**5-inch FPV racing quadcopter frame for rental fleets**

**Who and why**
- A rental firm hires racing quadcopters to clubs and events. Pilots fly hard and hit gates, grass and concrete.
- A broken arm must not end a day's hire.

**Volume and cost**
- 400 frames a year.
- Works cost: at most €30 a frame and €2 for a spare arm.
- We are a small model-aircraft firm with lathes, mills, routers, lasers and printers. Regular suppliers cover castings, moulding, sheet metal, composites and fasteners.

**Must carry** (fitted by the customer)
- Four 2207 motors: M3 holes on a 16 mm circle, 6 mm free for the shaft end, 16 N thrust each.
- Propellers 129.5 mm across; blades pass 17 to 25 mm above the motor seat. Keep 2.5 mm clear of everything.
- Circuit boards on a 20 x 20 mm M3 pattern, up to 17 mm tall.
- A 14 mm camera with M2 side screws, looking up 45 to 60°.
- A video antenna with an 11 mm round head, within 10° of upright when the camera looks level.
- A six-cell battery of up to 230 g, on a 16 x 2 mm strap.
- Payload in all: 0.45 kg.

**Targets**
- Bare frame: at most 75 g.
- Fits a case bay of 190 x 190 x 95 mm, propellers and battery off.
- A red marker rises at least 40 mm above the body, so marshals can follow the craft.
- Survives a 50 N knock on a motor from the side, or on the marker, camera housing or antenna housing.
- A broken arm is replaced at the track in five minutes with one hand tool, soldering apart, without disturbing the boards.
- Steady video at full throttle.

**Environment**
- Outdoors, with damp grass, grit and daily crashes.

**Design reasoning**

**What the craft does to its frame**

Frame and payload together weigh about 0.52 kg. Each motor lifts 16 N at the end of an arm, so thrust sets the arm's bending. A 50 N knock is the whole craft stopping at about 10 g (0.52 x 9.81 x 10 = 51 N). At full thrust the battery pulls on its strap with 0.23 x 64 / 0.52 = 28 N.

**Spacing the propellers**

The rotors stand on a 198 mm diagonal, with arms 45.5° from the cross axis. That puts the motors 138.8 mm apart across and 141.2 mm along, so the 129.5 mm propellers miss each other by 9.3 mm. The tighter place is the camera mount, which the blades pass with about 5.4 mm to spare at rest. A 193 mm diagonal would leave 3.1 mm there at rest but only about 2 mm at full thrust, when the bent arms lean the motors inward. That is below the limit. Going beyond 198 mm adds some mass and takes more of the case.

**One plate or four arms**

A single routed plate with arms is the simplest frame, but one broken arm scraps it and brings the boards out. Separate arms win. Two screws for each would hold them square but double the work at the track.

I use one M3 screw, 27 mm from the centre, and a fork in the arm's root. The fork is 6 mm wide and slides onto a 5.94 mm finger of a central key. If the screw loosens, the play lets the motor swing less than 0.4 mm to either side: (0.03 + 0.025) / 11 x 72 + 0.025. The pilot undoes the screw with a 2 mm hex key and pulls the arm straight out.

One arm shape serves all four corners, because two are fitted turned over. The rental firm stocks a single spare.

**What the arm is made of**

An arm holds about 5 cm³. In aluminium, four would weigh 4 x 5 x 2.7 = 54 g and leave 21 g for everything else. Carbon laminate is light and very stiff, but thick carbon sheet works against a €2 spare. I choose 5 mm phenolic laminate, which routes cleanly.

Thrust gives 16 x 72 = 1,152 N mm at the screw. The section there is 12 mm wide less a 3.05 mm hole, so the stress is about 31 MPa, against roughly 100 MPa for the laminate. Stiffness is the price: with a modulus of about 7 GPa, the arm alone lets the motor rise some 2.8 mm at full thrust. At 3 mm thick that would be 13 mm.

**The sandwich at the centre**

The mid plate is the backbone: 2 mm laminate with eight press nuts, four for the arm screws and four on the 20 x 20 mm pattern. The nuts' flanges lie on top, so their screws pull them home. The arms lie under this plate, and a 2 mm bottom plate closes the sandwich.

The key comes from the same 5 mm sheet as the arms. If it were thicker than they are, the bottom plate would rest on it and leave the arms loose. Spare arms from later sheets may be thinner, so their least thickness has still to be set. Four M3 x 8 screws hold it to the mid plate. Their heads enter 6 mm holes in the bottom plate and locate it without clamping it. The builder later swaps these screws, one at a time, for the long ones that carry the boards.

**Where the battery hangs**

On top, the battery would compete with the marker and antenna. It goes underneath. Its strap crosses over the bottom plate in a groove 16.5 x 2.5 mm in the key, between the short prongs of the forks. The strap's 28 N bends each side of the bottom plate to about 17 MPa (14 N on a 38.5 mm span, 12.2 mm wide).

**Room for boards, and a deck above**

Four bought aluminium standoffs, M3 x 25 and anodised red, carry a 2 mm top plate of about 58 x 29 mm. The clear height is 25 mm, 21.9 mm under the marker's keel and 19.5 mm at the deepest part of the antenna holder.

**Looking level at speed**

The camera looks up 53°, so it sees the horizon when the craft is pitched 53° nose down. The antenna leans back 47° and then stands within 6° of upright. An adjustable camera bracket would need more pieces and could slip in a crash, so the angle is built into the mount. Sleeves on the front standoffs hold it without screws of its own.

The marker is a fin, 45.5 mm above the top plate. Its keel slides into a slot from the front. The antenna holder slides onto the plate's rear ears from behind. The heads of the top screws then lock both.

**Routing and printing at 400 a year**

All five flat pieces are routed from two thicknesses of sheet. This needs no tooling and asks only for inside corners that a small cutter can reach. The edges of arms, mid plate and bottom plate are broken by 0.3 mm, which leads the arms in and spares the strap.

For the mount, fin and holder, a mould at some €4,000 would add €10 to each piece in the first year. Nylon powder printing in PA12 needs none and allows the hood and cage, provided the powder can get out. PA12 is fairly stiff, so the pieces grip by 0.05 to 0.15 mm only where they can spring, and have clearance elsewhere. They are dyed red.

**Wires**

Motor wires run along the arms under tape and enter at the open sides. Two small slots at the rear of the mid plate take a cable tie for the battery lead. The antenna's coax drops between the top plate's rear ears.

**Building it**

1. Press the nuts into the mid plate from above.
2. Turn it over, screw on the key at 0.5 N m and lay the bottom plate over the screw heads.
3. Slide in each arm and drive its screw at 1 N m with thread locker.
4. Fit the standoffs, then push on the camera mount.
5. Slide the fin and antenna holder onto the top plate, and screw it down.

**Check against the brief**

- *Works cost and spare arm:* not costed, and to be worked out against €30 and €2 before release. Phenolic sheet, one arm shape, routing and printing without moulds serve them.
- *Mass:* met by estimate, 69 g against 75 g. A first frame must be weighed to confirm it.
- *Case:* met, about 166 x 173 x 83 mm in a bay of 190 x 190 x 95 mm.
- *Propeller clearance:* met at rest, to be tested at full thrust. It is about 5.4 mm at the camera mount at rest, but the bent arm tilts the motor inward by about 0.058 rad (1.5 x 2.8 / 72). That leaves 5.4 - 25 x 0.058 = 3.9 mm at the blades' highest point. The plates' give at the root comes on top, and the thrust test must show that it takes no more than 1.4 mm.
- *Motors:* met. Each sits on three of its four holes round a 6.2 mm bore (6 mm asked).
- *Thrust:* to be tested. The arm has reserve at 31 MPa, but its bending moment passes into the two 2 mm plates at the root, and they are less certain.
- *Boards:* met. The lowest place gives 19.5 mm, or 18.2 mm above the press nuts' flanges, for boards of 17 mm.
- *Camera and antenna:* met, 53° (within 45 to 60°) and 6° from upright (at most 10°).
- *Battery and payload:* the 16 x 2 mm strap fits its way; a 20 mm strap will not. Strength under the full 0.45 kg belongs to the thrust test.
- *Marker:* met, 45.5 mm above the top plate against 40 mm. The antenna cage behind it rises about 15 mm.
- *Knock on a motor:* to be tested. The shank sees 41 MPa. If the screw's grip gave nothing, the fork's long prong could take 3,600 / 15.4 = 234 N and about 200 MPa, which it would not survive. Friction under the screw must carry at least half. That has to be worked out, and the 3.3 mm prong widened if it falls short.
- *Knock on the marker:* to be tested. The foot's edge, 11.4 mm from the middle, and the keel's opposite wing, at 10.2 mm, hold a sideways blow with 50 x 45.5 / 21.6 = 105 N each. That gives 105 x 10.2 / 49 = 22 MPa in the keel's neck but 105 x 8 / 21 = 40 MPa at the wing's root, and the window corners may see more. PA12 holds about 45 MPa, so the corners must be calculated and the fin's 1.6 mm web thickened if they pass it.
- *Knock on the camera and antenna housings:* to be tested. The antenna holder's small corners have little or no reserve and must be thickened first.
- *Arm change:* to be timed. It takes the arm's screw and the motor's three, and the boards stay put. One key does it all only if the motor screws also have 2 mm sockets, which the buyer must confirm.
- *Steady video:* to be tested. The arms' flexibility is the main weakness of this frame, and no fleet should fly before that test. Their natural frequency with motors on must show whether 5 mm is thick enough.
- *Damp and grit:* not shown. Wet phenolic laminate swells and blackened steel rusts, so sealed edges and stainless fasteners need settling. The arm change must also be tried with grit in the forks, which have only 0.03 mm of play a side.

One more point is open: the fin and antenna holder lose their grip on a top plate more than 0.1 mm too thin. They stay captive but may rattle, so that sheet must be gauged or their grip deepened.

design.py (build123d, millimetres) builds the pieces and their assembly, and ends with product, the parts list, where each made piece names the folder of its shop programs. Its other words: bodies: what moves as one, the first standing still; joins: how the copies of a body hold; joints: a tree, each at 0 in the pose drawn; after: joints that move first; lifted: off the floor for this move; order: each copy with the way it comes from, and how far; show: about six seconds of the product at work; comes_out: pulls right out; yearly: how many are made in a year; spec: the ratings, loads, sizes and flows of such a product; tools: tool points with their payload.

FILE: design.py
"""5-inch FPV racing quadcopter frame with quick-change arms. The nose points to -y."""
import math

from build123d import *


# Layout
WHEELBASE = 198  # the blades clear the camera mount even as the arms bend under thrust
ARM_ANGLE = 45.5  # from the cross axis: a barely stretched X
MOTOR_R = WHEELBASE / 2
ARM_SCREW_R = 27
STACK = 20  # 20 x 20 flight stack, M3
POST_ACROSS, POST_ALONG = 22.5, 50.5  # between the standoffs
POST_X, POST_Y = POST_ACROSS / 2, POST_ALONG / 2
PLATE_T, ARM_T, POST_L = 2, 5, 25
FIT_D, LOCATE_D, CLEAR_D = 3.05, 3.1, 3.2  # for M3
EDGE_BREAK, DEBURR = 0.3, 0.2
BATTERY_WAY_W, BATTERY_WAY_H = 16.5, 2.5  # for a 16 x 2 battery strap, across the bottom plate under the key

# Screws and press nuts
M3, M3_PITCH, M3_CORE, M3_HEX = 3, 0.5, 2.5, 2
BUTTON_D, BUTTON_H, BUTTON_RIM, BUTTON_FLAT, BUTTON_SOCKET = 5.7, 1.65, 0.25, 2.6, 1.1  # ISO 7380
CAP_D, CAP_H, CAP_HEX, CAP_SOCKET = 5.5, 3, 2.5, 1.6  # ISO 4762
ARM_SCREW_L, POST_SCREW_L, KEY_SCREW_L = 10, 8, 8
SPOT_D, SPOT_DEPTH = 6.2, 0.3  # seats for the arm screws' heads
NUT_FLANGE_D, NUT_FLANGE_H = 6, 1.3
NUT_SEAT_D, NUT_SHANK_H = 4.2, 1.7  # the shank ends inside the thinnest sheet
NUT_KNURL_D = 4.26  # the knurl's crests are 4.5 across and cut into the seat; it is drawn plain

# Heights of the undersides; the frame stands on the heads of the arm screws
Z_BOTTOM = BUTTON_H - SPOT_DEPTH
Z_ARM = Z_BOTTOM + PLATE_T
Z_MID = Z_ARM + ARM_T
Z_POST = Z_MID + PLATE_T
Z_TOP = Z_POST + POST_L
Z_DECK = Z_TOP + PLATE_T

# Arm, along +x from the frame's centre. Outlines are corners (x, y, radius).
NOTCH_W, NOTCH_END, NOTCH_R = 6, 21, 1.6  # the fork that takes the key's finger
ROOT_END, PRONG_R, HEEL_R = 11, 0.6, 3  # the long prong; the short one ends at the battery strap
ROOT_HALF, SHANK_HALF = 6.3, 4.1
ROOT_TAPER = [(46, SHANK_HALF, 250), (24, ROOT_HALF, 40)]
MOTOR_PCD, MOTOR_BORE = 16, 6.2  # 22xx motor, M3 on a 16 mm circle
MOTOR_HOLE_ANGLES = (45, -45, -135)
PAD = [  # about the motor's axis: bump, short horn, long horn
    (-13, -SHANK_HALF, 12), (-6.4, -10.6, 3.5), (0, -7.3, 9), (8.5, -11.1, 2), (10.9, -6.8, 2),
    (8.2, 0.5, 14), (13.6, 10.8, 2), (8.6, 11.7, 2), (-8.5, SHANK_HALF, 50)]

# Arm key, from the arms' own sheet: a finger for each arm, screwed to the mid plate at the stack holes
FINGER_PLAY, FINGER_END_PLAY = 0.03, 0.1  # on each side, at the tip
FINGER_R, KEY_FILLET = 1.8, 1.2
KEY_WEB = 9.5  # ties the fingers together, front and rear
LUG_AT, LUG_HALF, LUG_H, LUG_R = 12, 2, 2, 1  # they stop the long prongs if the key lies a quarter turn out
EYE_MOUTH = 2  # where a screw's hole opens into the strap's way

# Mid plate
WAIST_HALF = 17.2
MID_QUARTER = [(WAIST_HALF, 8.9, 4), (24.4, 16.2, 4), (24.4, 22.2, 5), (12.3, 28.3, 3.5)]
MID_END_WINDOW = [(0, 5.4, 1.5), (10, 16.9, 1.5), (4.9, 21.2, 2)]  # half
MID_SIDE_WINDOW = [(5.2, 0, 1.5), (10, -5.5, 1.2), (13.3, -3.2, 1.5), (13.3, 3.2, 1.5), (10, 5.5, 1.2)]
TIE_SLOT_X, TIE_SLOT_L, TIE_SLOT_W = 4.1, 3.4, 1.6  # for a cable tie round the battery lead

# Bottom plate
LOBE_R, LOBE_FILLET = 4.3, 1.5  # under the arms
TAB_HALF, TAB_Y, TAB_R = 7.2, 20.6, 2
BOTTOM_SLOT_Y, BOTTOM_SLOT_L, BOTTOM_SLOT_W = 16.2, 6.4, 3.8
BOTTOM_BORE = 10
PILOT_D = 6  # the key screws' heads pass through and locate the plate; they don't clamp it

# Top plate
EAR_X, EAR_Y = 14.7, 27.2
TOP_EAR = [(12.8, 12, 20), (EAR_X, EAR_Y, 2), (9, 29.8, 2)]
TOP_WAIST = (9.2, 0, 14)
NOSE_NOTCH = (5.2, -21.8, 3)
COAX_SLOT_W, COAX_SLOT_END = 3.5, 13.3
TAIL_NOTCH = [(5.8, 23.4, 3), (COAX_SLOT_W / 2, 22, 2)]
TOP_WINDOW = [(0, 0, 2), (4.2, 2.4, 2), (4.2, 10, 1.1), (0, 7.4, 1.5)]  # half
TOP_HOLE_D = 2  # over the rear stack screws
KEEL_SLOT_W, KEEL_SLOT_END, KEEL_SLOT_LEAD = 4.8, -6, 0.7  # for the fin

# Standoff
POST_D, POST_CHAMFER = 5, 0.3
KNURL_LINES, KNURL_R, KNURL_DEPTH, KNURL_MARGIN = 18, 1.2, 0.08, 1  # the diamond knurl is drawn as straight flutes
POST_THREAD = 7.5

# Printed pieces
PRINT_PLAY, LEAD_IN = 0.25, 0.4  # on each side
SHEET_PLAY = 0.3  # on the top plate's thickness, wherever a print is too stiff to spring
RIB_R, NIP = 0.5, 0.1  # the ribs' radius; jaws and keel wings are drawn so far into what they grip

# Camera mount, z from the mid plate. Its hood is laid out from the rim: depth along the lens, drop across it.
CAMERA_TILT = 53
RIM_Y, RIM_Z = -28.2, 25.2
SLEEVE_D, RING_H = 7.8, 4
SLIM_D, SLIM_IN, SLIM_BACK, SLIM_Z = 7.4, 0.2, 0.2, 14  # slimmer where the 5.1-inch propellers pass, 5.5 clear of their tips at rest
LENS_DROP, LENS_D, LENS_CORNER = 9.4, 12.2, 6
HOOD = [(0, 7.5, 17, 7.4), (6, 8.6, 18.9, 5.6), (13, 11.6, 19.4, 7.6), (23, 15, 17.4, 7.5)]  # depth, half width, drop, radius
HOOD_RISE, RIM_R = 14, 0.6
HOOD_BLEND = [(7.4, -34, 0), (8.4, -29.4, 2.5), (11.6, -28.5, 0), (11.2, -POST_Y, 0), (7.4, -POST_Y, 0)]  # from a cheek into its sleeve
BLEND_Z = 8  # where it has run out into the hood
CAMERA_W, CAMERA_DEPTH, CAMERA_CORNER = 14.4, 5.7, 1.5  # 14 x 14 nano camera with an M8 lens
PIVOT_DEPTH, PIVOT_SLOT = 8.3, 1  # for side holes up to 3.8 behind the camera's face
PIVOT_D, PIVOT_HEAD_D, CHEEK_T = 2.4, 4, 1.5  # M2 camera screws
SLEEVE_BORE, SLEEVE_NIP = 5.3, 0.05  # each rib presses on its standoff, and the top plate on the sleeves' ends
SLEEVE_RIB_ANGLES = (-90, 70, 110)  # one at the front and a close pair at the back, so that the sleeve springs oval
SLEEVE_RELIEF = [(-19, 24, 0), (-25.8, 15.5, 9), (-25.8, RING_H, 4), (-19, RING_H, 0)]  # y, z

# Fin, z from the top plate's upper face
FOOT = [(11.4, -23.5, 4), (11.4, -6.5, 3), (0, -0.2, 6)]  # half
FOOT_T, FOOT_EDGE_R = 3, 1
BLADE_ROOT = (15.6, 10.4, -15.5, 1.5)  # width, depth, y, corner radius
BLADE_TIP = (6.6, 5.4, -2.5, 2.4)
FIN_H, TIP_R, BLADE_BLEND = 45.5, 2, 1.8
SCOOP_HALF, SCOOP_TOP, SCOOP_TOP_HALF = 5.3, 42, 1.5
WEB_T, WEB_WINDOW_R = 1.6, 1.4
WEB_WINDOWS = [(5, 13), (19.5, 29.5)]  # from, to
KEEL_NOSE_Y, KEEL_NOSE_D, KEEL_T = -21.8, 5.6, 2.8
KEEL_THROAT = (-20.2, 1)  # y and radius, where the wings leave the nose
KEEL_WING = [(11, -18.5, 2), (11, -9, 3), (5, -4, 2)]  # half

# Antenna holder, z from the top plate's upper face
STRAP = [(0, 24.2, 4), (4.3, 22.9, 6), (16.6, 14.4, 1.7), (16.6, 18.9, 1.2), (8.2, 23.6, 1), (8.2, 28, 3), (6, 30.5, 0)]  # half
STRAP_T, STRAP_EDGE_R = 2.3, 3
STRAP_UNDER = 2.2
COAX_GAP, COAX_FLARE = 7.2, 12  # between the jaws, opening downward by so many degrees a side
JAW_TIP_Y, JAW_ROOT_Y = 13, 24  # two jaws under the top plate carry the cage's overhang
JAW_RELIEF_Y = 16  # from here to their roots, jaws and loops clear the plate's underside
ROOF_BEARS_Y, ROOF_RELIEF_Y = 20, 22.5  # the loops lie on the plate up to the first, and clear it from the second
JAW_PLAN = [(8.4, JAW_TIP_Y, 1.5), (8.4, 29, 6), (4, 36, 0)]  # half
JAW_BELLY = [(JAW_TIP_Y, -4.2, 0), (23, -7.5, 8), (32, -7.5, 3), (36, -2, 0), (30, 0, 0), (JAW_TIP_Y, -1, 0)]  # y, z
CAGE_TILT, CAGE_Y, CAGE_EDGE_R = 47, 31.2, 1.2
CAGE = [(-4.4, 11.5, 11), (-0.4, 17.4, 15.2), (14.2, 16.4, 14.6)]  # along its axis, width, depth
ANTENNA_D, ANTENNA_NIP = 11, 0.15  # lollipop antenna, pressed on each of three ribs
CAGE_BORE, COAX_D, CAGE_FLOOR_DIP = ANTENNA_D + 2 * PRINT_PLAY, 4, 1  # a U.FL plug passes
CAGE_WINDOW = (0.4, 12.1)  # from, to; the far window mirrors the near one
CAGE_BAR_W, CAGE_POST_FRONT, CAGE_WINDOW_R = 4.2, 0.8, 1.2
CAGE_SLOT_W = (5.2, 4)  # at the floor, under the rim
CAGE_SLIT = 1  # through the back of the rim, so that the sides spring
LIP_GAP, LIP_W, LIP_RAMP = 10.4, 3, 1.8  # a lip on each side snaps over a head of 10.6 to 11

ARM_ANGLES = (ARM_ANGLE, 180 - ARM_ANGLE, 180 + ARM_ANGLE, -ARM_ANGLE)
POSTS = [(POST_X, POST_Y), (-POST_X, POST_Y), (-POST_X, -POST_Y), (POST_X, -POST_Y)]
STACK_HOLES = [(sx * STACK / 2, sy * STACK / 2) for sx, sy in ((1, 1), (-1, 1), (-1, -1), (1, -1))]
ON_FLOOR = (Align.CENTER, Align.CENTER, Align.MIN)
HANGING = (Align.CENTER, Align.CENTER, Align.MAX)


def on_arm(along, across=0, angle=ARM_ANGLE):
    """A place along and across an arm, in the frame's x and y."""
    c, s = math.cos(math.radians(angle)), math.sin(math.radians(angle))
    return along * c - across * s, along * s + across * c


ARM_SCREWS = [on_arm(ARM_SCREW_R, 0, angle) for angle in ARM_ANGLES]


def both_sides(half):
    """The corners of a whole outline from those at x >= 0."""
    return half + [(-x, y, r) for x, y, r in reversed(half) if x]


def all_round(quarter):
    """The corners of a whole outline from those of its first quadrant."""
    return both_sides([(x, -y, r) for x, y, r in reversed(quarter) if y] + quarter)


def outline(corners):
    """A face of straights and tangent arcs, from corners (x, y, radius)."""
    points = [Vector(x, y) for x, y, _ in corners]
    bends = []
    for k, (here, (_, _, radius)) in enumerate(zip(points, corners)):
        back, on = (points[k - 1] - here).normalized(), (points[(k + 1) % len(points)] - here).normalized()
        reach = radius / math.tan(math.radians(back.get_angle(on)) / 2)
        bends.append((here + back * reach, -back, here + on * reach))
    with BuildSketch(mode=Mode.PRIVATE) as sketch:
        with BuildLine():
            for (_, _, last), (start, heading, end) in zip(bends[-1:] + bends, bends):
                if (start - last).length > 1e-6:
                    Line(last, start)
                if (end - start).length > 1e-6:
                    TangentArc(start, end, tangent=heading)
        make_face()
    face = sketch.face()
    return face if face.normal_at().Z > 0 else -face


def make_arm():
    half, a = NOTCH_W / 2, math.radians(ARM_ANGLE)

    def beside_strap(across, radius):
        return (BATTERY_WAY_W / 2 - across * math.cos(a)) / math.sin(a), across, radius

    fork = [(ROOT_END, ROOT_HALF, PRONG_R), (ROOT_END, half, PRONG_R), (NOTCH_END, half, NOTCH_R), (NOTCH_END, -half, NOTCH_R),
            beside_strap(-half, PRONG_R), beside_strap(-ROOT_HALF, HEEL_R)]
    corners = ROOT_TAPER + fork + [(x, -y, r) for x, y, r in reversed(ROOT_TAPER)] + [(MOTOR_R + x, y, r) for x, y, r in PAD]
    with BuildPart() as arm:
        extrude(outline(corners), ARM_T)
        with Locations((ARM_SCREW_R, 0, ARM_T)):
            Hole(FIT_D / 2)
        chamfer([e for f in arm.faces().filter_by(Plane.XY) for e in f.edges()], EDGE_BREAK)
        with Locations((MOTOR_R, 0, ARM_T)):
            Hole(MOTOR_BORE / 2)
            with Locations([on_arm(MOTOR_PCD / 2, 0, angle) for angle in MOTOR_HOLE_ANGLES]):
                Hole(LOCATE_D / 2)
    return arm.part


def make_arm_key():  # built and routed with its underside up
    half, tip, a = NOTCH_W / 2 - FINGER_PLAY, NOTCH_END - FINGER_END_PLAY, math.radians(ARM_ANGLE)
    web = (KEY_WEB - half * math.cos(a)) / math.sin(a)  # where a finger leaves the web
    lug = [(*on_arm(LUG_AT - LUG_HALF, -half), KEY_FILLET), (*on_arm(LUG_AT, -half - LUG_H), LUG_R), (*on_arm(LUG_AT + LUG_HALF, -half), KEY_FILLET)]
    quarter = [(half / math.sin(a), 0, KEY_FILLET), *lug, (*on_arm(tip, -half), FINGER_R),
               (*on_arm(tip, half), FINGER_R), (*on_arm(web, half), KEY_FILLET)]
    with BuildPart() as key:
        extrude(outline(all_round(quarter)), ARM_T)
        with Locations(STACK_HOLES):
            Hole(LOCATE_D / 2)
        # Way for the battery strap
        with BuildSketch(Plane.XY.offset(ARM_T)):
            Rectangle(2 * tip, BATTERY_WAY_W)
            with GridLocations(STACK, 0, 2, 1):
                Rectangle(EYE_MOUTH, STACK)
        extrude(amount=-BATTERY_WAY_H, mode=Mode.SUBTRACT)
    return key.part


def make_bottom_plate():  # built and routed with its underside up
    a = math.radians(ARM_ANGLE)
    tip = ARM_SCREW_R + LOBE_R
    side = (WAIST_HALF - LOBE_R * math.sin(a)) / math.cos(a)  # where a lobe leaves the waist
    shoulder = TAB_HALF * math.cos(a) + TAB_Y * math.sin(a)  # and where it leaves the end tab
    quarter = [(*on_arm(side, -LOBE_R), LOBE_FILLET), (*on_arm(tip, -LOBE_R), LOBE_R), (*on_arm(tip, LOBE_R), LOBE_R),
               (*on_arm(shoulder, LOBE_R), LOBE_FILLET), (TAB_HALF, TAB_Y, TAB_R)]
    with BuildPart() as plate:
        extrude(outline(all_round(quarter)), PLATE_T)
        with Locations(STACK_HOLES):
            Hole(PILOT_D / 2)
        chamfer([e for f in plate.faces().filter_by(Plane.XY) for e in f.edges()], EDGE_BREAK)
        with BuildSketch():
            Circle(BOTTOM_BORE / 2)
            with GridLocations(0, 2 * BOTTOM_SLOT_Y, 1, 2):
                SlotOverall(BOTTOM_SLOT_L, BOTTOM_SLOT_W)
        extrude(amount=PLATE_T, mode=Mode.SUBTRACT)
        with Locations([(x, y, PLATE_T) for x, y in ARM_SCREWS]):
            CounterBoreHole(CLEAR_D / 2, SPOT_D / 2, SPOT_DEPTH)
    return plate.part


def make_mid_plate():
    with BuildPart() as plate:
        extrude(outline(all_round(MID_QUARTER)), PLATE_T)
        chamfer([e for f in plate.faces().filter_by(Plane.XY) for e in f.edges()], EDGE_BREAK)
        with BuildSketch():
            with PolarLocations(0, 2):
                add(outline(both_sides(MID_END_WINDOW)))
                add(outline(MID_SIDE_WINDOW))
            with Locations((TIE_SLOT_X, POST_Y), (-TIE_SLOT_X, POST_Y)):
                SlotOverall(TIE_SLOT_L, TIE_SLOT_W, rotation=90)
        extrude(amount=PLATE_T, mode=Mode.SUBTRACT)
        with Locations(ARM_SCREWS + STACK_HOLES):
            Hole(NUT_SEAT_D / 2)
        with Locations(POSTS):
            Hole(LOCATE_D / 2)
    return plate.part


def make_top_plate():
    keel, coax = KEEL_SLOT_W / 2, COAX_SLOT_W / 2
    half = [(keel, KEEL_SLOT_END, keel), (keel, NOSE_NOTCH[1], KEEL_SLOT_LEAD), NOSE_NOTCH,
            *[(x, -y, r) for x, y, r in reversed(TOP_EAR)], TOP_WAIST, *TOP_EAR, *TAIL_NOTCH, (coax, COAX_SLOT_END, coax)]
    with BuildPart() as plate:
        extrude(outline(both_sides(half)), PLATE_T)
        extrude(outline(both_sides(TOP_WINDOW)), PLATE_T, mode=Mode.SUBTRACT)
        with Locations(POSTS):
            Hole(LOCATE_D / 2)
        with Locations([(x, y) for x, y in STACK_HOLES if y > 0]):
            Hole(TOP_HOLE_D / 2)
    return plate.part


def make_camera_mount():
    tilt = math.radians(CAMERA_TILT)
    rim = Plane((0, RIM_Y, RIM_Z), x_dir=(1, 0, 0), z_dir=(0, -math.cos(tilt), math.sin(tilt)))
    height, bore = POST_L + SLEEVE_NIP, SLEEVE_BORE / 2
    sleeves = [(x, y) for x, y in POSTS if y < 0]

    def trough(depth, half, drop, radius, rise=HOOD_RISE):
        return rim.offset(-depth) * outline(both_sides([(half, -drop, radius), (half, rise, 0)]))

    lens = (LENS_D / 2, LENS_DROP + LENS_D / 2, LENS_CORNER, 2 * HOOD_RISE)
    camera = (CAMERA_W / 2, LENS_DROP + CAMERA_W / 2, CAMERA_CORNER, 2 * HOOD_RISE)
    pivot = rim.from_local_coords((0, -LENS_DROP, -PIVOT_DEPTH))
    with BuildPart(mode=Mode.PRIVATE) as blend:  # it ends under the rim
        extrude(outline(HOOD_BLEND), height)
        split(bisect_by=rim.offset(-2 * RIM_R), keep=Keep.BOTTOM)
        split(bisect_by=Plane.XY.offset(BLEND_Z))
    with BuildPart() as mount:
        # Hood, open toward the top plate, with a rounded rim
        loft([trough(*row) for row in HOOD])
        loft([trough(0, *lens), trough(CAMERA_DEPTH, *camera)], mode=Mode.SUBTRACT)
        extrude(trough(CAMERA_DEPTH, *camera), POST_L, dir=-rim.z_dir, mode=Mode.SUBTRACT)
        lip = mount.faces().filter_by(rim).sort_by(Axis(rim.origin, rim.z_dir))[-1]
        fillet([e for e in lip.edges() if rim.to_local_coords(e.center()).Y < HOOD_RISE - 1], RIM_R)
        with Locations((0, -POST_Y)):
            Box(4 * POST_X, POST_L, height, align=(Align.CENTER, Align.MAX, Align.MIN), mode=Mode.INTERSECT)
        # Sleeves for the front standoffs, relieved at the back
        for x, y in sleeves:
            slim = (x - math.copysign(SLIM_IN, x), y + SLIM_BACK)
            for z, centre, d in ((0, (x, y), SLEEVE_D), (SLIM_Z, slim, SLIM_D), (height, slim, SLIM_D)):
                with BuildSketch(Plane.XY.offset(z)):
                    with Locations(centre):
                        Circle(d / 2)
            loft(ruled=True)
        add([blend.part, blend.part.mirror(Plane.YZ)])
        extrude(Plane.YZ * outline(SLEEVE_RELIEF), 2 * POST_X, both=True, mode=Mode.SUBTRACT)
        with BuildSketch():  # three ribs in each bore bear on the knurl
            with Locations(sleeves):
                Circle(bore)
                with Locations([on_arm(POST_D / 2 - SLEEVE_NIP + RIB_R, 0, angle) for angle in SLEEVE_RIB_ANGLES]):
                    Circle(RIB_R, mode=Mode.SUBTRACT)
        extrude(amount=height, mode=Mode.SUBTRACT)
        with Locations(sleeves):
            Cone(bore + LEAD_IN, bore - LEAD_IN, 2 * LEAD_IN, align=ON_FLOOR, mode=Mode.SUBTRACT)
        # Camera screws, with their heads sunk
        for side in (1, -1):
            cheek = Plane(pivot, x_dir=rim.z_dir, z_dir=(side, 0, 0))
            with BuildSketch(cheek):
                SlotCenterToCenter(PIVOT_SLOT, PIVOT_D)
            extrude(amount=2 * POST_X, mode=Mode.SUBTRACT)
            with BuildSketch(cheek.offset(CAMERA_W / 2 + CHEEK_T)):
                SlotCenterToCenter(PIVOT_SLOT, PIVOT_HEAD_D)
            extrude(amount=POST_X, mode=Mode.SUBTRACT)
    return mount.part


def make_fin():
    back = [y + depth / 2 for _, depth, y, _ in (BLADE_ROOT, BLADE_TIP)]
    lean = (back[1] - back[0]) / (FIN_H - FOOT_T)
    taper = (SCOOP_HALF - SCOOP_TOP_HALF) / (SCOOP_TOP - FOOT_T)
    neck = KEEL_SLOT_W - 2 * PRINT_PLAY
    nose, span = KEEL_NOSE_D / 2, max(x for x, _, _ in KEEL_WING)
    tail = KEEL_SLOT_END - PRINT_PLAY

    def opening(low, high):
        return Plane.XZ * outline(both_sides([(SCOOP_HALF - taper * (z - FOOT_T), z, WEB_WINDOW_R) for z in (low, high)]))

    with BuildPart(mode=Mode.PRIVATE) as scoop:  # open to the front; a web stays at the back
        extrude(opening(FOOT_T, SCOOP_TOP), FIN_H, both=True)
        split(bisect_by=Plane((0, back[0] - WEB_T, FOOT_T), z_dir=(0, -1, lean)))
    # Keel: its wings clear the top plate at their roots, and their raised tips press on it
    # The front screws' heads lock the foot, and the camera mount's sleeves stand ahead of the wings
    with BuildPart(mode=Mode.PRIVATE) as keel:
        plan = both_sides([(nose, KEEL_NOSE_Y - nose, nose), (nose, *KEEL_THROAT), *KEEL_WING])
        extrude(Plane.XY.offset(NIP - PLATE_T) * outline(plan), -KEEL_T - SHEET_PLAY - NIP)
        chamfer([e for f in keel.faces().filter_by(Plane.XY) for e in f.edges()], LEAD_IN)
        dish = [(span / 2, -PLATE_T - SHEET_PLAY, 0), (span - 3 * LEAD_IN, NIP - PLATE_T, 0), (span, 0, 0)]
        extrude(Plane.XZ * outline(both_sides(dish)), FIN_H, mode=Mode.SUBTRACT)
    with BuildPart() as fin:
        # Foot
        extrude(outline(both_sides(FOOT)), FOOT_T)
        fillet(fin.edges().group_by(Axis.Z)[-1], FOOT_EDGE_R)
        for side in (1, -1):  # a lead-in under each rear edge, for the top plate's ears
            outward = Vector(side * (FOOT[2][1] - FOOT[1][1]), FOOT[1][0]).normalized()
            split(bisect_by=Plane((0, FOOT[2][1], LEAD_IN), z_dir=Vector(0, 0, 1) - outward))
        # Blade, raked back, with a round tip
        for z, (width, depth, y, radius) in ((FOOT_T, BLADE_ROOT), (FIN_H, BLADE_TIP)):
            with BuildSketch(Plane.XY.offset(z)):
                with Locations((0, y)):
                    RectangleRounded(width, depth, radius)
        loft()
        fillet(fin.faces().sort_by(Axis.Z)[-1].edges(), TIP_R)
        fillet(fin.faces().filter_by(Plane.XY).sort_by(Axis.Z)[1].inner_wires()[0].edges(), BLADE_BLEND)
        add(scoop.part, mode=Mode.SUBTRACT)
        for low, high in WEB_WINDOWS:
            extrude(opening(low, high), FIN_H, both=True, mode=Mode.SUBTRACT)
        # The keel's neck slides into the top plate's slot from the front
        with BuildSketch():
            with Locations((0, (KEEL_NOSE_Y + tail - neck / 2) / 2)):
                SlotCenterToCenter(tail - neck / 2 - KEEL_NOSE_Y, neck, rotation=90)
        extrude(amount=-PLATE_T - SHEET_PLAY)
        add(keel.part)
    return fin.part


def make_antenna_holder():
    tilt = math.radians(CAGE_TILT)
    cage = Plane((0, CAGE_Y, 0), x_dir=(1, 0, 0), z_dir=(0, math.sin(tilt), math.cos(tilt)))
    facing = Plane(cage.origin, x_dir=(1, 0, 0), z_dir=-cage.y_dir)  # through the cage's axis, looking forward
    low, high = CAGE_WINDOW
    neck, mouth, width = CAGE[0][0], CAGE[-1][0], CAGE[1][1]
    with BuildPart(mode=Mode.PRIVATE) as cup:  # an oval cage on a tapered neck
        for along, across, depth in CAGE:
            with BuildSketch(cage.offset(along)):
                Ellipse(across / 2, depth / 2)
        loft(ruled=True)
        fillet(cup.faces().sort_by(Axis(cage.origin, cage.z_dir))[-1].edges(), CAGE_EDGE_R)
    with BuildPart(mode=Mode.PRIVATE) as windows:
        with Locations(facing.offset(CAGE_POST_FRONT)):
            with Locations([(side * (CAGE_BAR_W + width) / 2, (low + high) / 2) for side in (1, -1)]):
                Box(width, high - low, width, align=ON_FLOOR)
        fillet(windows.edges(), CAGE_WINDOW_R)
    with BuildPart(mode=Mode.PRIVATE) as jaws:
        extrude(Plane.YZ * outline(JAW_BELLY), POST_X, both=True)
        extrude(outline(both_sides(JAW_PLAN)), CAGE_Y, both=True, mode=Mode.INTERSECT)
    # Way for the ears: the holder slides on from behind, and the rear screws' heads lock it
    with BuildPart(mode=Mode.PRIVATE) as way:
        side = EAR_X + PRINT_PLAY
        ear = [(side, 0, 0), (side, CAGE_Y, 0), *[(x - PRINT_PLAY, y + PRINT_PLAY, 0) for x, y, _ in (TOP_EAR[-1], *TAIL_NOTCH)]]
        extrude(outline(both_sides(ear)), 2 * PLATE_T, both=True)
        # The plate is sprung between the jaws' tips and roots below and the loops above; the roof lifts off the ears' thin corners
        bite = [(0, 0, 0), (JAW_TIP_Y, -PLATE_T - LEAD_IN, 0), (JAW_TIP_Y + 3 * LEAD_IN, NIP - PLATE_T, 0),
                (JAW_RELIEF_Y, -PLATE_T - SHEET_PLAY, 0), (ROOF_RELIEF_Y, -PLATE_T - SHEET_PLAY, 0), (JAW_ROOT_Y, -PLATE_T, 0),
                (CAGE_Y, -PLATE_T, 0), (CAGE_Y, SHEET_PLAY + 2 * NIP, 0), (POST_Y, SHEET_PLAY, 0),
                (ROOF_RELIEF_Y, SHEET_PLAY, 0), (ROOF_BEARS_Y, 0, 0)]
        extrude(Plane.YZ * outline(bite), side, both=True, mode=Mode.INTERSECT)
    with BuildPart() as holder:
        # A loop round each rear ear of the top plate and a jaw under it, with a way for the coax between them
        reach = max(x for x, _, _ in STRAP)
        loops = [(reach, -PLATE_T - STRAP_UNDER, STRAP_EDGE_R), (reach, STRAP_T, STRAP_EDGE_R)]
        extrude(Plane.XZ * outline(both_sides(loops)), -2 * CAGE_Y)
        extrude(outline(both_sides(STRAP)), CAGE_Y, both=True, mode=Mode.INTERSECT)
        add(jaws.part)
        flared = COAX_GAP / 2 + CAGE_Y * math.tan(math.radians(COAX_FLARE))
        extrude(Plane.XZ * outline(both_sides([(flared, -CAGE_Y, 0), (COAX_GAP / 2, 0, 0)])), -2 * CAGE_Y, mode=Mode.SUBTRACT)
        add(cup.part)
        # Room for the antenna, which is pushed in from above between three ribs
        with BuildSketch(cage):
            Circle(CAGE_BORE / 2)
            with PolarLocations(ANTENNA_D / 2 - ANTENNA_NIP + RIB_R, 3, start_angle=-90):
                Circle(RIB_R, mode=Mode.SUBTRACT)
        extrude(amount=mouth, mode=Mode.SUBTRACT)
        with Locations(cage.offset(mouth)):
            Cone(CAGE_BORE / 2 - 2 * LEAD_IN, CAGE_BORE / 2 + PRINT_PLAY, 4 * LEAD_IN, align=HANGING, mode=Mode.SUBTRACT)
        with Locations(cage):
            Cone(COAX_D / 2, ANTENNA_D / 2 - RIB_R, CAGE_FLOOR_DIP, align=HANGING, mode=Mode.SUBTRACT)
            Cylinder(COAX_D / 2, -2 * neck, align=HANGING, mode=Mode.SUBTRACT)
        # Two lips in the mouth, ramped both ways
        wall = CAGE_BORE / 2 + 2 * PRINT_PLAY
        with BuildSketch(facing.offset(CAGE_POST_FRONT)):
            Polygon((LIP_GAP / 2, mouth - LIP_RAMP), (wall, mouth - 2 * LIP_RAMP), (wall, mouth), align=None)
            mirror(about=Plane.YZ)
        extrude(amount=-LIP_W)
        # Two windows beside the front bar, and a slot at the back that is slit through the rim
        add(windows.part, mode=Mode.SUBTRACT)
        slot = [(CAGE_SLOT_W[0] / 2, low, CAGE_WINDOW_R), (CAGE_SLOT_W[1] / 2, high, CAGE_WINDOW_R)]
        extrude(facing * outline(both_sides(slot)), -width, mode=Mode.SUBTRACT)
        with BuildSketch(facing):
            with Locations((0, high)):
                Rectangle(CAGE_SLIT, mouth)
        extrude(amount=-width, mode=Mode.SUBTRACT)
        add(way.part, mode=Mode.SUBTRACT)
    return holder.part


def make_standoff():  # round knurled standoff, M3 in both ends
    with BuildPart() as post:
        Cylinder(POST_D / 2, POST_L, align=ON_FLOOR)
        chamfer(post.edges().filter_by(GeomType.CIRCLE), POST_CHAMFER)
        with BuildSketch(Plane.XY.offset(KNURL_MARGIN)):
            with PolarLocations(POST_D / 2 - KNURL_DEPTH + KNURL_R, KNURL_LINES):
                Circle(KNURL_R)
        extrude(amount=POST_L - 2 * KNURL_MARGIN, mode=Mode.SUBTRACT)
        with Locations(Plane.XY.offset(POST_L), -Plane.XY):
            Hole(M3 / 2, POST_THREAD)
    return post.part


def make_button_screw(length):  # ISO 7380 M3
    with BuildPart() as screw:
        with BuildSketch(Plane.XZ):
            with BuildLine():
                Polyline((BUTTON_FLAT / 2, BUTTON_H), (0, BUTTON_H), (0, -length), (M3_CORE / 2, -length),
                         (M3 / 2, M3_PITCH / 2 - length), (M3 / 2, 0), (BUTTON_D / 2, 0), (BUTTON_D / 2, BUTTON_RIM))
                RadiusArc((BUTTON_D / 2, BUTTON_RIM), (BUTTON_FLAT / 2, BUTTON_H), -BUTTON_D / 2)
            make_face()
        revolve(axis=Axis.Z)
        with BuildSketch(Plane.XY.offset(BUTTON_H)):
            RegularPolygon(M3_HEX / 2, 6, major_radius=False)
        extrude(amount=-BUTTON_SOCKET, mode=Mode.SUBTRACT)
    return screw.part


def make_cap_screw(length):  # ISO 4762 M3
    with BuildPart() as screw:
        Cylinder(CAP_D / 2, CAP_H, align=ON_FLOOR)
        Cylinder(M3 / 2, length, align=HANGING)
        ends = screw.edges().filter_by(GeomType.CIRCLE).sort_by(Axis.Z)
        chamfer([ends[0], ends[-1]], M3_PITCH / 2)
        with BuildSketch(Plane.XY.offset(CAP_H)):
            RegularPolygon(CAP_HEX / 2, 6, major_radius=False)
        extrude(amount=-CAP_SOCKET, mode=Mode.SUBTRACT)
    return screw.part


def make_press_nut():  # M3, with a knurled shank
    with BuildPart() as nut:
        Cylinder(NUT_FLANGE_D / 2, NUT_FLANGE_H, align=ON_FLOOR)
        Cylinder(NUT_KNURL_D / 2, NUT_SHANK_H, align=HANGING)
        ends = nut.edges().filter_by(GeomType.CIRCLE).sort_by(Axis.Z)
        chamfer([ends[0], ends[-1]], M3_PITCH / 2)
        Hole(M3 / 2)
    return nut.part


if __name__ == "__main__":
    arm, post, nut = make_arm(), make_standoff(), make_press_nut()
    arm_screw, top_screw = make_button_screw(ARM_SCREW_L), make_button_screw(POST_SCREW_L)
    post_screw, key_screw = make_cap_screw(POST_SCREW_L), make_button_screw(KEY_SCREW_L)
    # Two arms are turned over, so that the long horns point to nose and tail
    arm_places = [Location((0, 0, Z_ARM + ARM_T * (k % 2)), (0, 0, angle)) * Rot(X=180 * (k % 2)) for k, angle in enumerate(ARM_ANGLES)]
    assembly = Compound(children=[
        Location((0, 0, Z_MID)) * make_mid_plate(),  # Mid plate-1
        Location((0, 0, Z_ARM), (180, 0, 0)) * make_bottom_plate(),  # Bottom plate-1
        Location((0, 0, Z_TOP)) * make_top_plate(),  # Top plate-1
        *[place * arm for place in arm_places],  # Arm
        Location((0, 0, Z_MID), (180, 0, 0)) * make_arm_key(),  # Arm key-1
        *[Location((x, y, Z_POST)) * post for x, y in POSTS],  # Standoff
        Location((0, 0, Z_POST)) * make_camera_mount(),  # Camera mount-1
        Location((0, 0, Z_DECK)) * make_fin(),  # Fin-1
        Location((0, 0, Z_DECK)) * make_antenna_holder(),  # Antenna holder-1
        *[Location((x, y, Z_POST)) * nut for x, y in ARM_SCREWS + STACK_HOLES],  # Press nut
        *[Location((x, y, Z_BOTTOM + SPOT_DEPTH), (180, 0, 0)) * arm_screw for x, y in ARM_SCREWS],  # Arm screw
        *[Location((x, y, Z_ARM), (180, 0, 0)) * key_screw for x, y in STACK_HOLES],  # Key screw
        *[Location((x, y, Z_MID), (180, 0, 0)) * post_screw for x, y in POSTS],  # Standoff screw
        *[Location((x, y, Z_DECK)) * top_screw for x, y in POSTS],  # Top screw
    ])


def copies(name, count=4):
    return [f"{name}-{n + 1}" for n in range(count)]


CORNERS = ("rear left", "rear right", "front right", "front left")
UP, DOWN = [0, 0, 1], [0, 0, -1]
SCREW_OUT = 360 * (ARM_SCREW_L + 1) / M3_PITCH  # degrees
ARM_OUT = 30
THRUST = 16  # N, one 2207 motor at full throttle
PAYLOAD = 0.45  # kg: battery, motors and boards
KNOCK = 50  # N: a hard hand, or the whole craft at 10 g
CARBON = {"material": "phenolic laminate", "finish": "#3d3e3f plastic"}
PRINTED = {"material": "PA12", "finish": "#ff2a20 plastic"}
OUTWARD = [[*on_arm(1, 0, angle), 0] for angle in ARM_ANGLES]


def arm_change(corners):
    """The pit stop: one screw out, the arm out, a new arm in, the screw home."""
    return [{"move": {f"{c} screw": SCREW_OUT for c in corners}, "seconds": 0.7},
            {"move": {f"{c} arm": ARM_OUT for c in corners}, "seconds": 0.9},
            {"move": {f"{c} arm": 0 for c in corners}, "seconds": 0.9},
            {"move": {f"{c} screw": 0 for c in corners}, "seconds": 0.7}]


# The frame is sold without motors, boards, camera, battery and leads: it has their seats, and no drives or cables.
product = {
    "name": "5-inch FPV racing quadcopter frame",
    "yearly": 400,
    "pieces": {
        "Arm": {"folder": "arm", **CARBON},
        "Arm key": {"folder": "arm_key", **CARBON},
        "Bottom plate": {"folder": "bottom_plate", **CARBON},
        "Mid plate": {"folder": "mid_plate", **CARBON},
        "Top plate": {"folder": "top_plate", **CARBON},
        "Camera mount": {"folder": "camera_mount", **PRINTED},
        "Fin": {"folder": "fin", **PRINTED},
        "Antenna holder": {"folder": "antenna_holder", **PRINTED},
        "Standoff": {"bought": f"round knurled aluminium standoff M3 x {POST_L}, {POST_D} across, female-female, anodised red",
                     "material": "aluminium 6061-T6", "finish": "#b8241c anodised aluminium", "grams": 1.1,
                     "threads": [{"male": False, "d": M3, "pitch": M3_PITCH, "from": [0, 0, end], "to": [0, 0, floor]}
                                 for end, floor in ((0, POST_THREAD), (POST_L, POST_L - POST_THREAD))]},
        "Press nut": {"bought": "press nut M3, flange 6, knurled shank 4.5 for a 4.2 hole in 2 mm laminate", "material": "steel",
                      "finish": "blackened steel", "grams": 0.3,
                      "threads": [{"male": False, "d": M3, "pitch": M3_PITCH, "from": [0, 0, NUT_FLANGE_H], "to": [0, 0, -NUT_SHANK_H]}]},
        # All screws go in with medium thread locker, the arm screws at 1 N m, the key screws at 0.5; the locker isn't listed as a join
        "Arm screw": {"bought": f"ISO7380 M3x{ARM_SCREW_L}", "finish": "blackened steel"},
        # The key screws end inside the stack nuts. The builder swaps them, one at a time, for the long M3 screws that carry the boards
        "Key screw": {"bought": f"ISO7380 M3x{KEY_SCREW_L}", "finish": "blackened steel"},
        "Standoff screw": {"bought": f"ISO4762 M3x{POST_SCREW_L}", "finish": "blackened steel"},
        "Top screw": {"bought": f"ISO7380 M3x{POST_SCREW_L}", "finish": "blackened steel"},
    },
    "bodies": {
        "frame": ["Mid plate-1"],
        **{f"{c} arm": [copy] for c, copy in zip(CORNERS, copies("Arm"))},
        **{f"{c} screw": [copy] for c, copy in zip(CORNERS, copies("Arm screw"))},
    },
    "joins": [
        *[[copy, "Mid plate-1", "press"] for copy in copies("Press nut", 8)],
        *[["Camera mount-1", copy, "press"] for copy in copies("Standoff")[2:]],
    ],
    # The only movements are those of an arm change. The plates clamp each arm, so it has no play between them;
    # with its screw out, their lobes spring apart as it is pushed in, and the slide leaves that out
    "joints": [
        *[{"name": f"{c} screw", "type": "screw", "on": "frame", "moves": f"{c} screw", "at": [x, y, Z_BOTTOM], "axis": DOWN,
           "pitch": M3_PITCH, "range": [0, SCREW_OUT], "comes_out": True, "lifted": True} for c, (x, y) in zip(CORNERS, ARM_SCREWS)],
        *[{"name": f"{c} arm", "type": "slide", "on": "frame", "moves": f"{c} arm", "at": [x, y, Z_ARM + ARM_T / 2], "axis": way,
           "range": [0, ARM_OUT], "after": {f"{c} screw": SCREW_OUT}, "comes_out": True, "lifted": True}
          for c, (x, y), way in zip(CORNERS, ARM_SCREWS, OUTWARD)],
    ],
    "order": [
        # The core is built upside down on the mid plate; each piece is screwed fast before the next is taken up
        {"put": ["Mid plate-1"]},
        {"put": copies("Press nut", 8), "from": UP, "travel": 10},
        {"put": ["Arm key-1"], "from": DOWN, "travel": 10},
        {"put": copies("Key screw"), "from": DOWN, "travel": 15},
        {"put": ["Bottom plate-1"], "from": DOWN, "travel": 10},  # it lies on the key, located by the four heads
        *[step for k in (0, 2, 1, 3) for step in ({"put": [copies("Arm")[k]], "from": OUTWARD[k], "travel": ARM_OUT},
                                                  {"put": [copies("Arm screw")[k]], "from": DOWN, "travel": 15})],
        *[step for post, screw in zip(copies("Standoff"), copies("Standoff screw"))
          for step in ({"put": [post], "from": UP, "travel": 10}, {"put": [screw], "from": DOWN, "travel": 15})],
        {"put": ["Camera mount-1"], "from": UP, "travel": 30},
        {"group": "top deck", "steps": [
            {"put": ["Top plate-1"]},
            {"put": ["Fin-1"], "from": [0, -1, 0], "travel": 35},
            {"put": ["Antenna holder-1"], "from": [0, 1, 0], "travel": 20}]},
        {"put": ["@top deck"], "from": UP, "travel": 20},
        {"put": copies("Top screw"), "from": UP, "travel": 15},
    ],
    "show": arm_change(CORNERS[1::2]) + arm_change(CORNERS[::2]),
    "tools": [{"on": "Bottom plate-1", "at": [0, 0, Z_BOTTOM], "payload_kg": PAYLOAD}],  # shared between strap, stack and motor pads
    "spec": {
        "grams": 59 + 10,
        "mates": [["Mid plate-1", f"holes {STACK}"]],
        "loads": [
            *[{"on": copy, "newtons": THRUST, "way": UP, "at": [*on_arm(MOTOR_R, 0, angle), Z_MID]}
              for copy, angle in zip(copies("Arm"), ARM_ANGLES)],
            {"on": "Arm-4", "newtons": KNOCK, "way": [*on_arm(0, 1, ARM_ANGLES[3]), 0], "at": [*on_arm(MOTOR_R, 0, ARM_ANGLES[3]), Z_ARM + ARM_T / 2]},
            *[{"on": "Fin-1", "newtons": KNOCK, "way": way, "at": [0, BLADE_TIP[2], Z_DECK + FIN_H]} for way in (DOWN, [1, 0, 0], [0, 1, 0])],
            {"on": "Camera mount-1", "newtons": KNOCK, "way": [0, 1, 0]},
            {"on": "Antenna holder-1", "newtons": KNOCK, "way": DOWN}],
    },
}
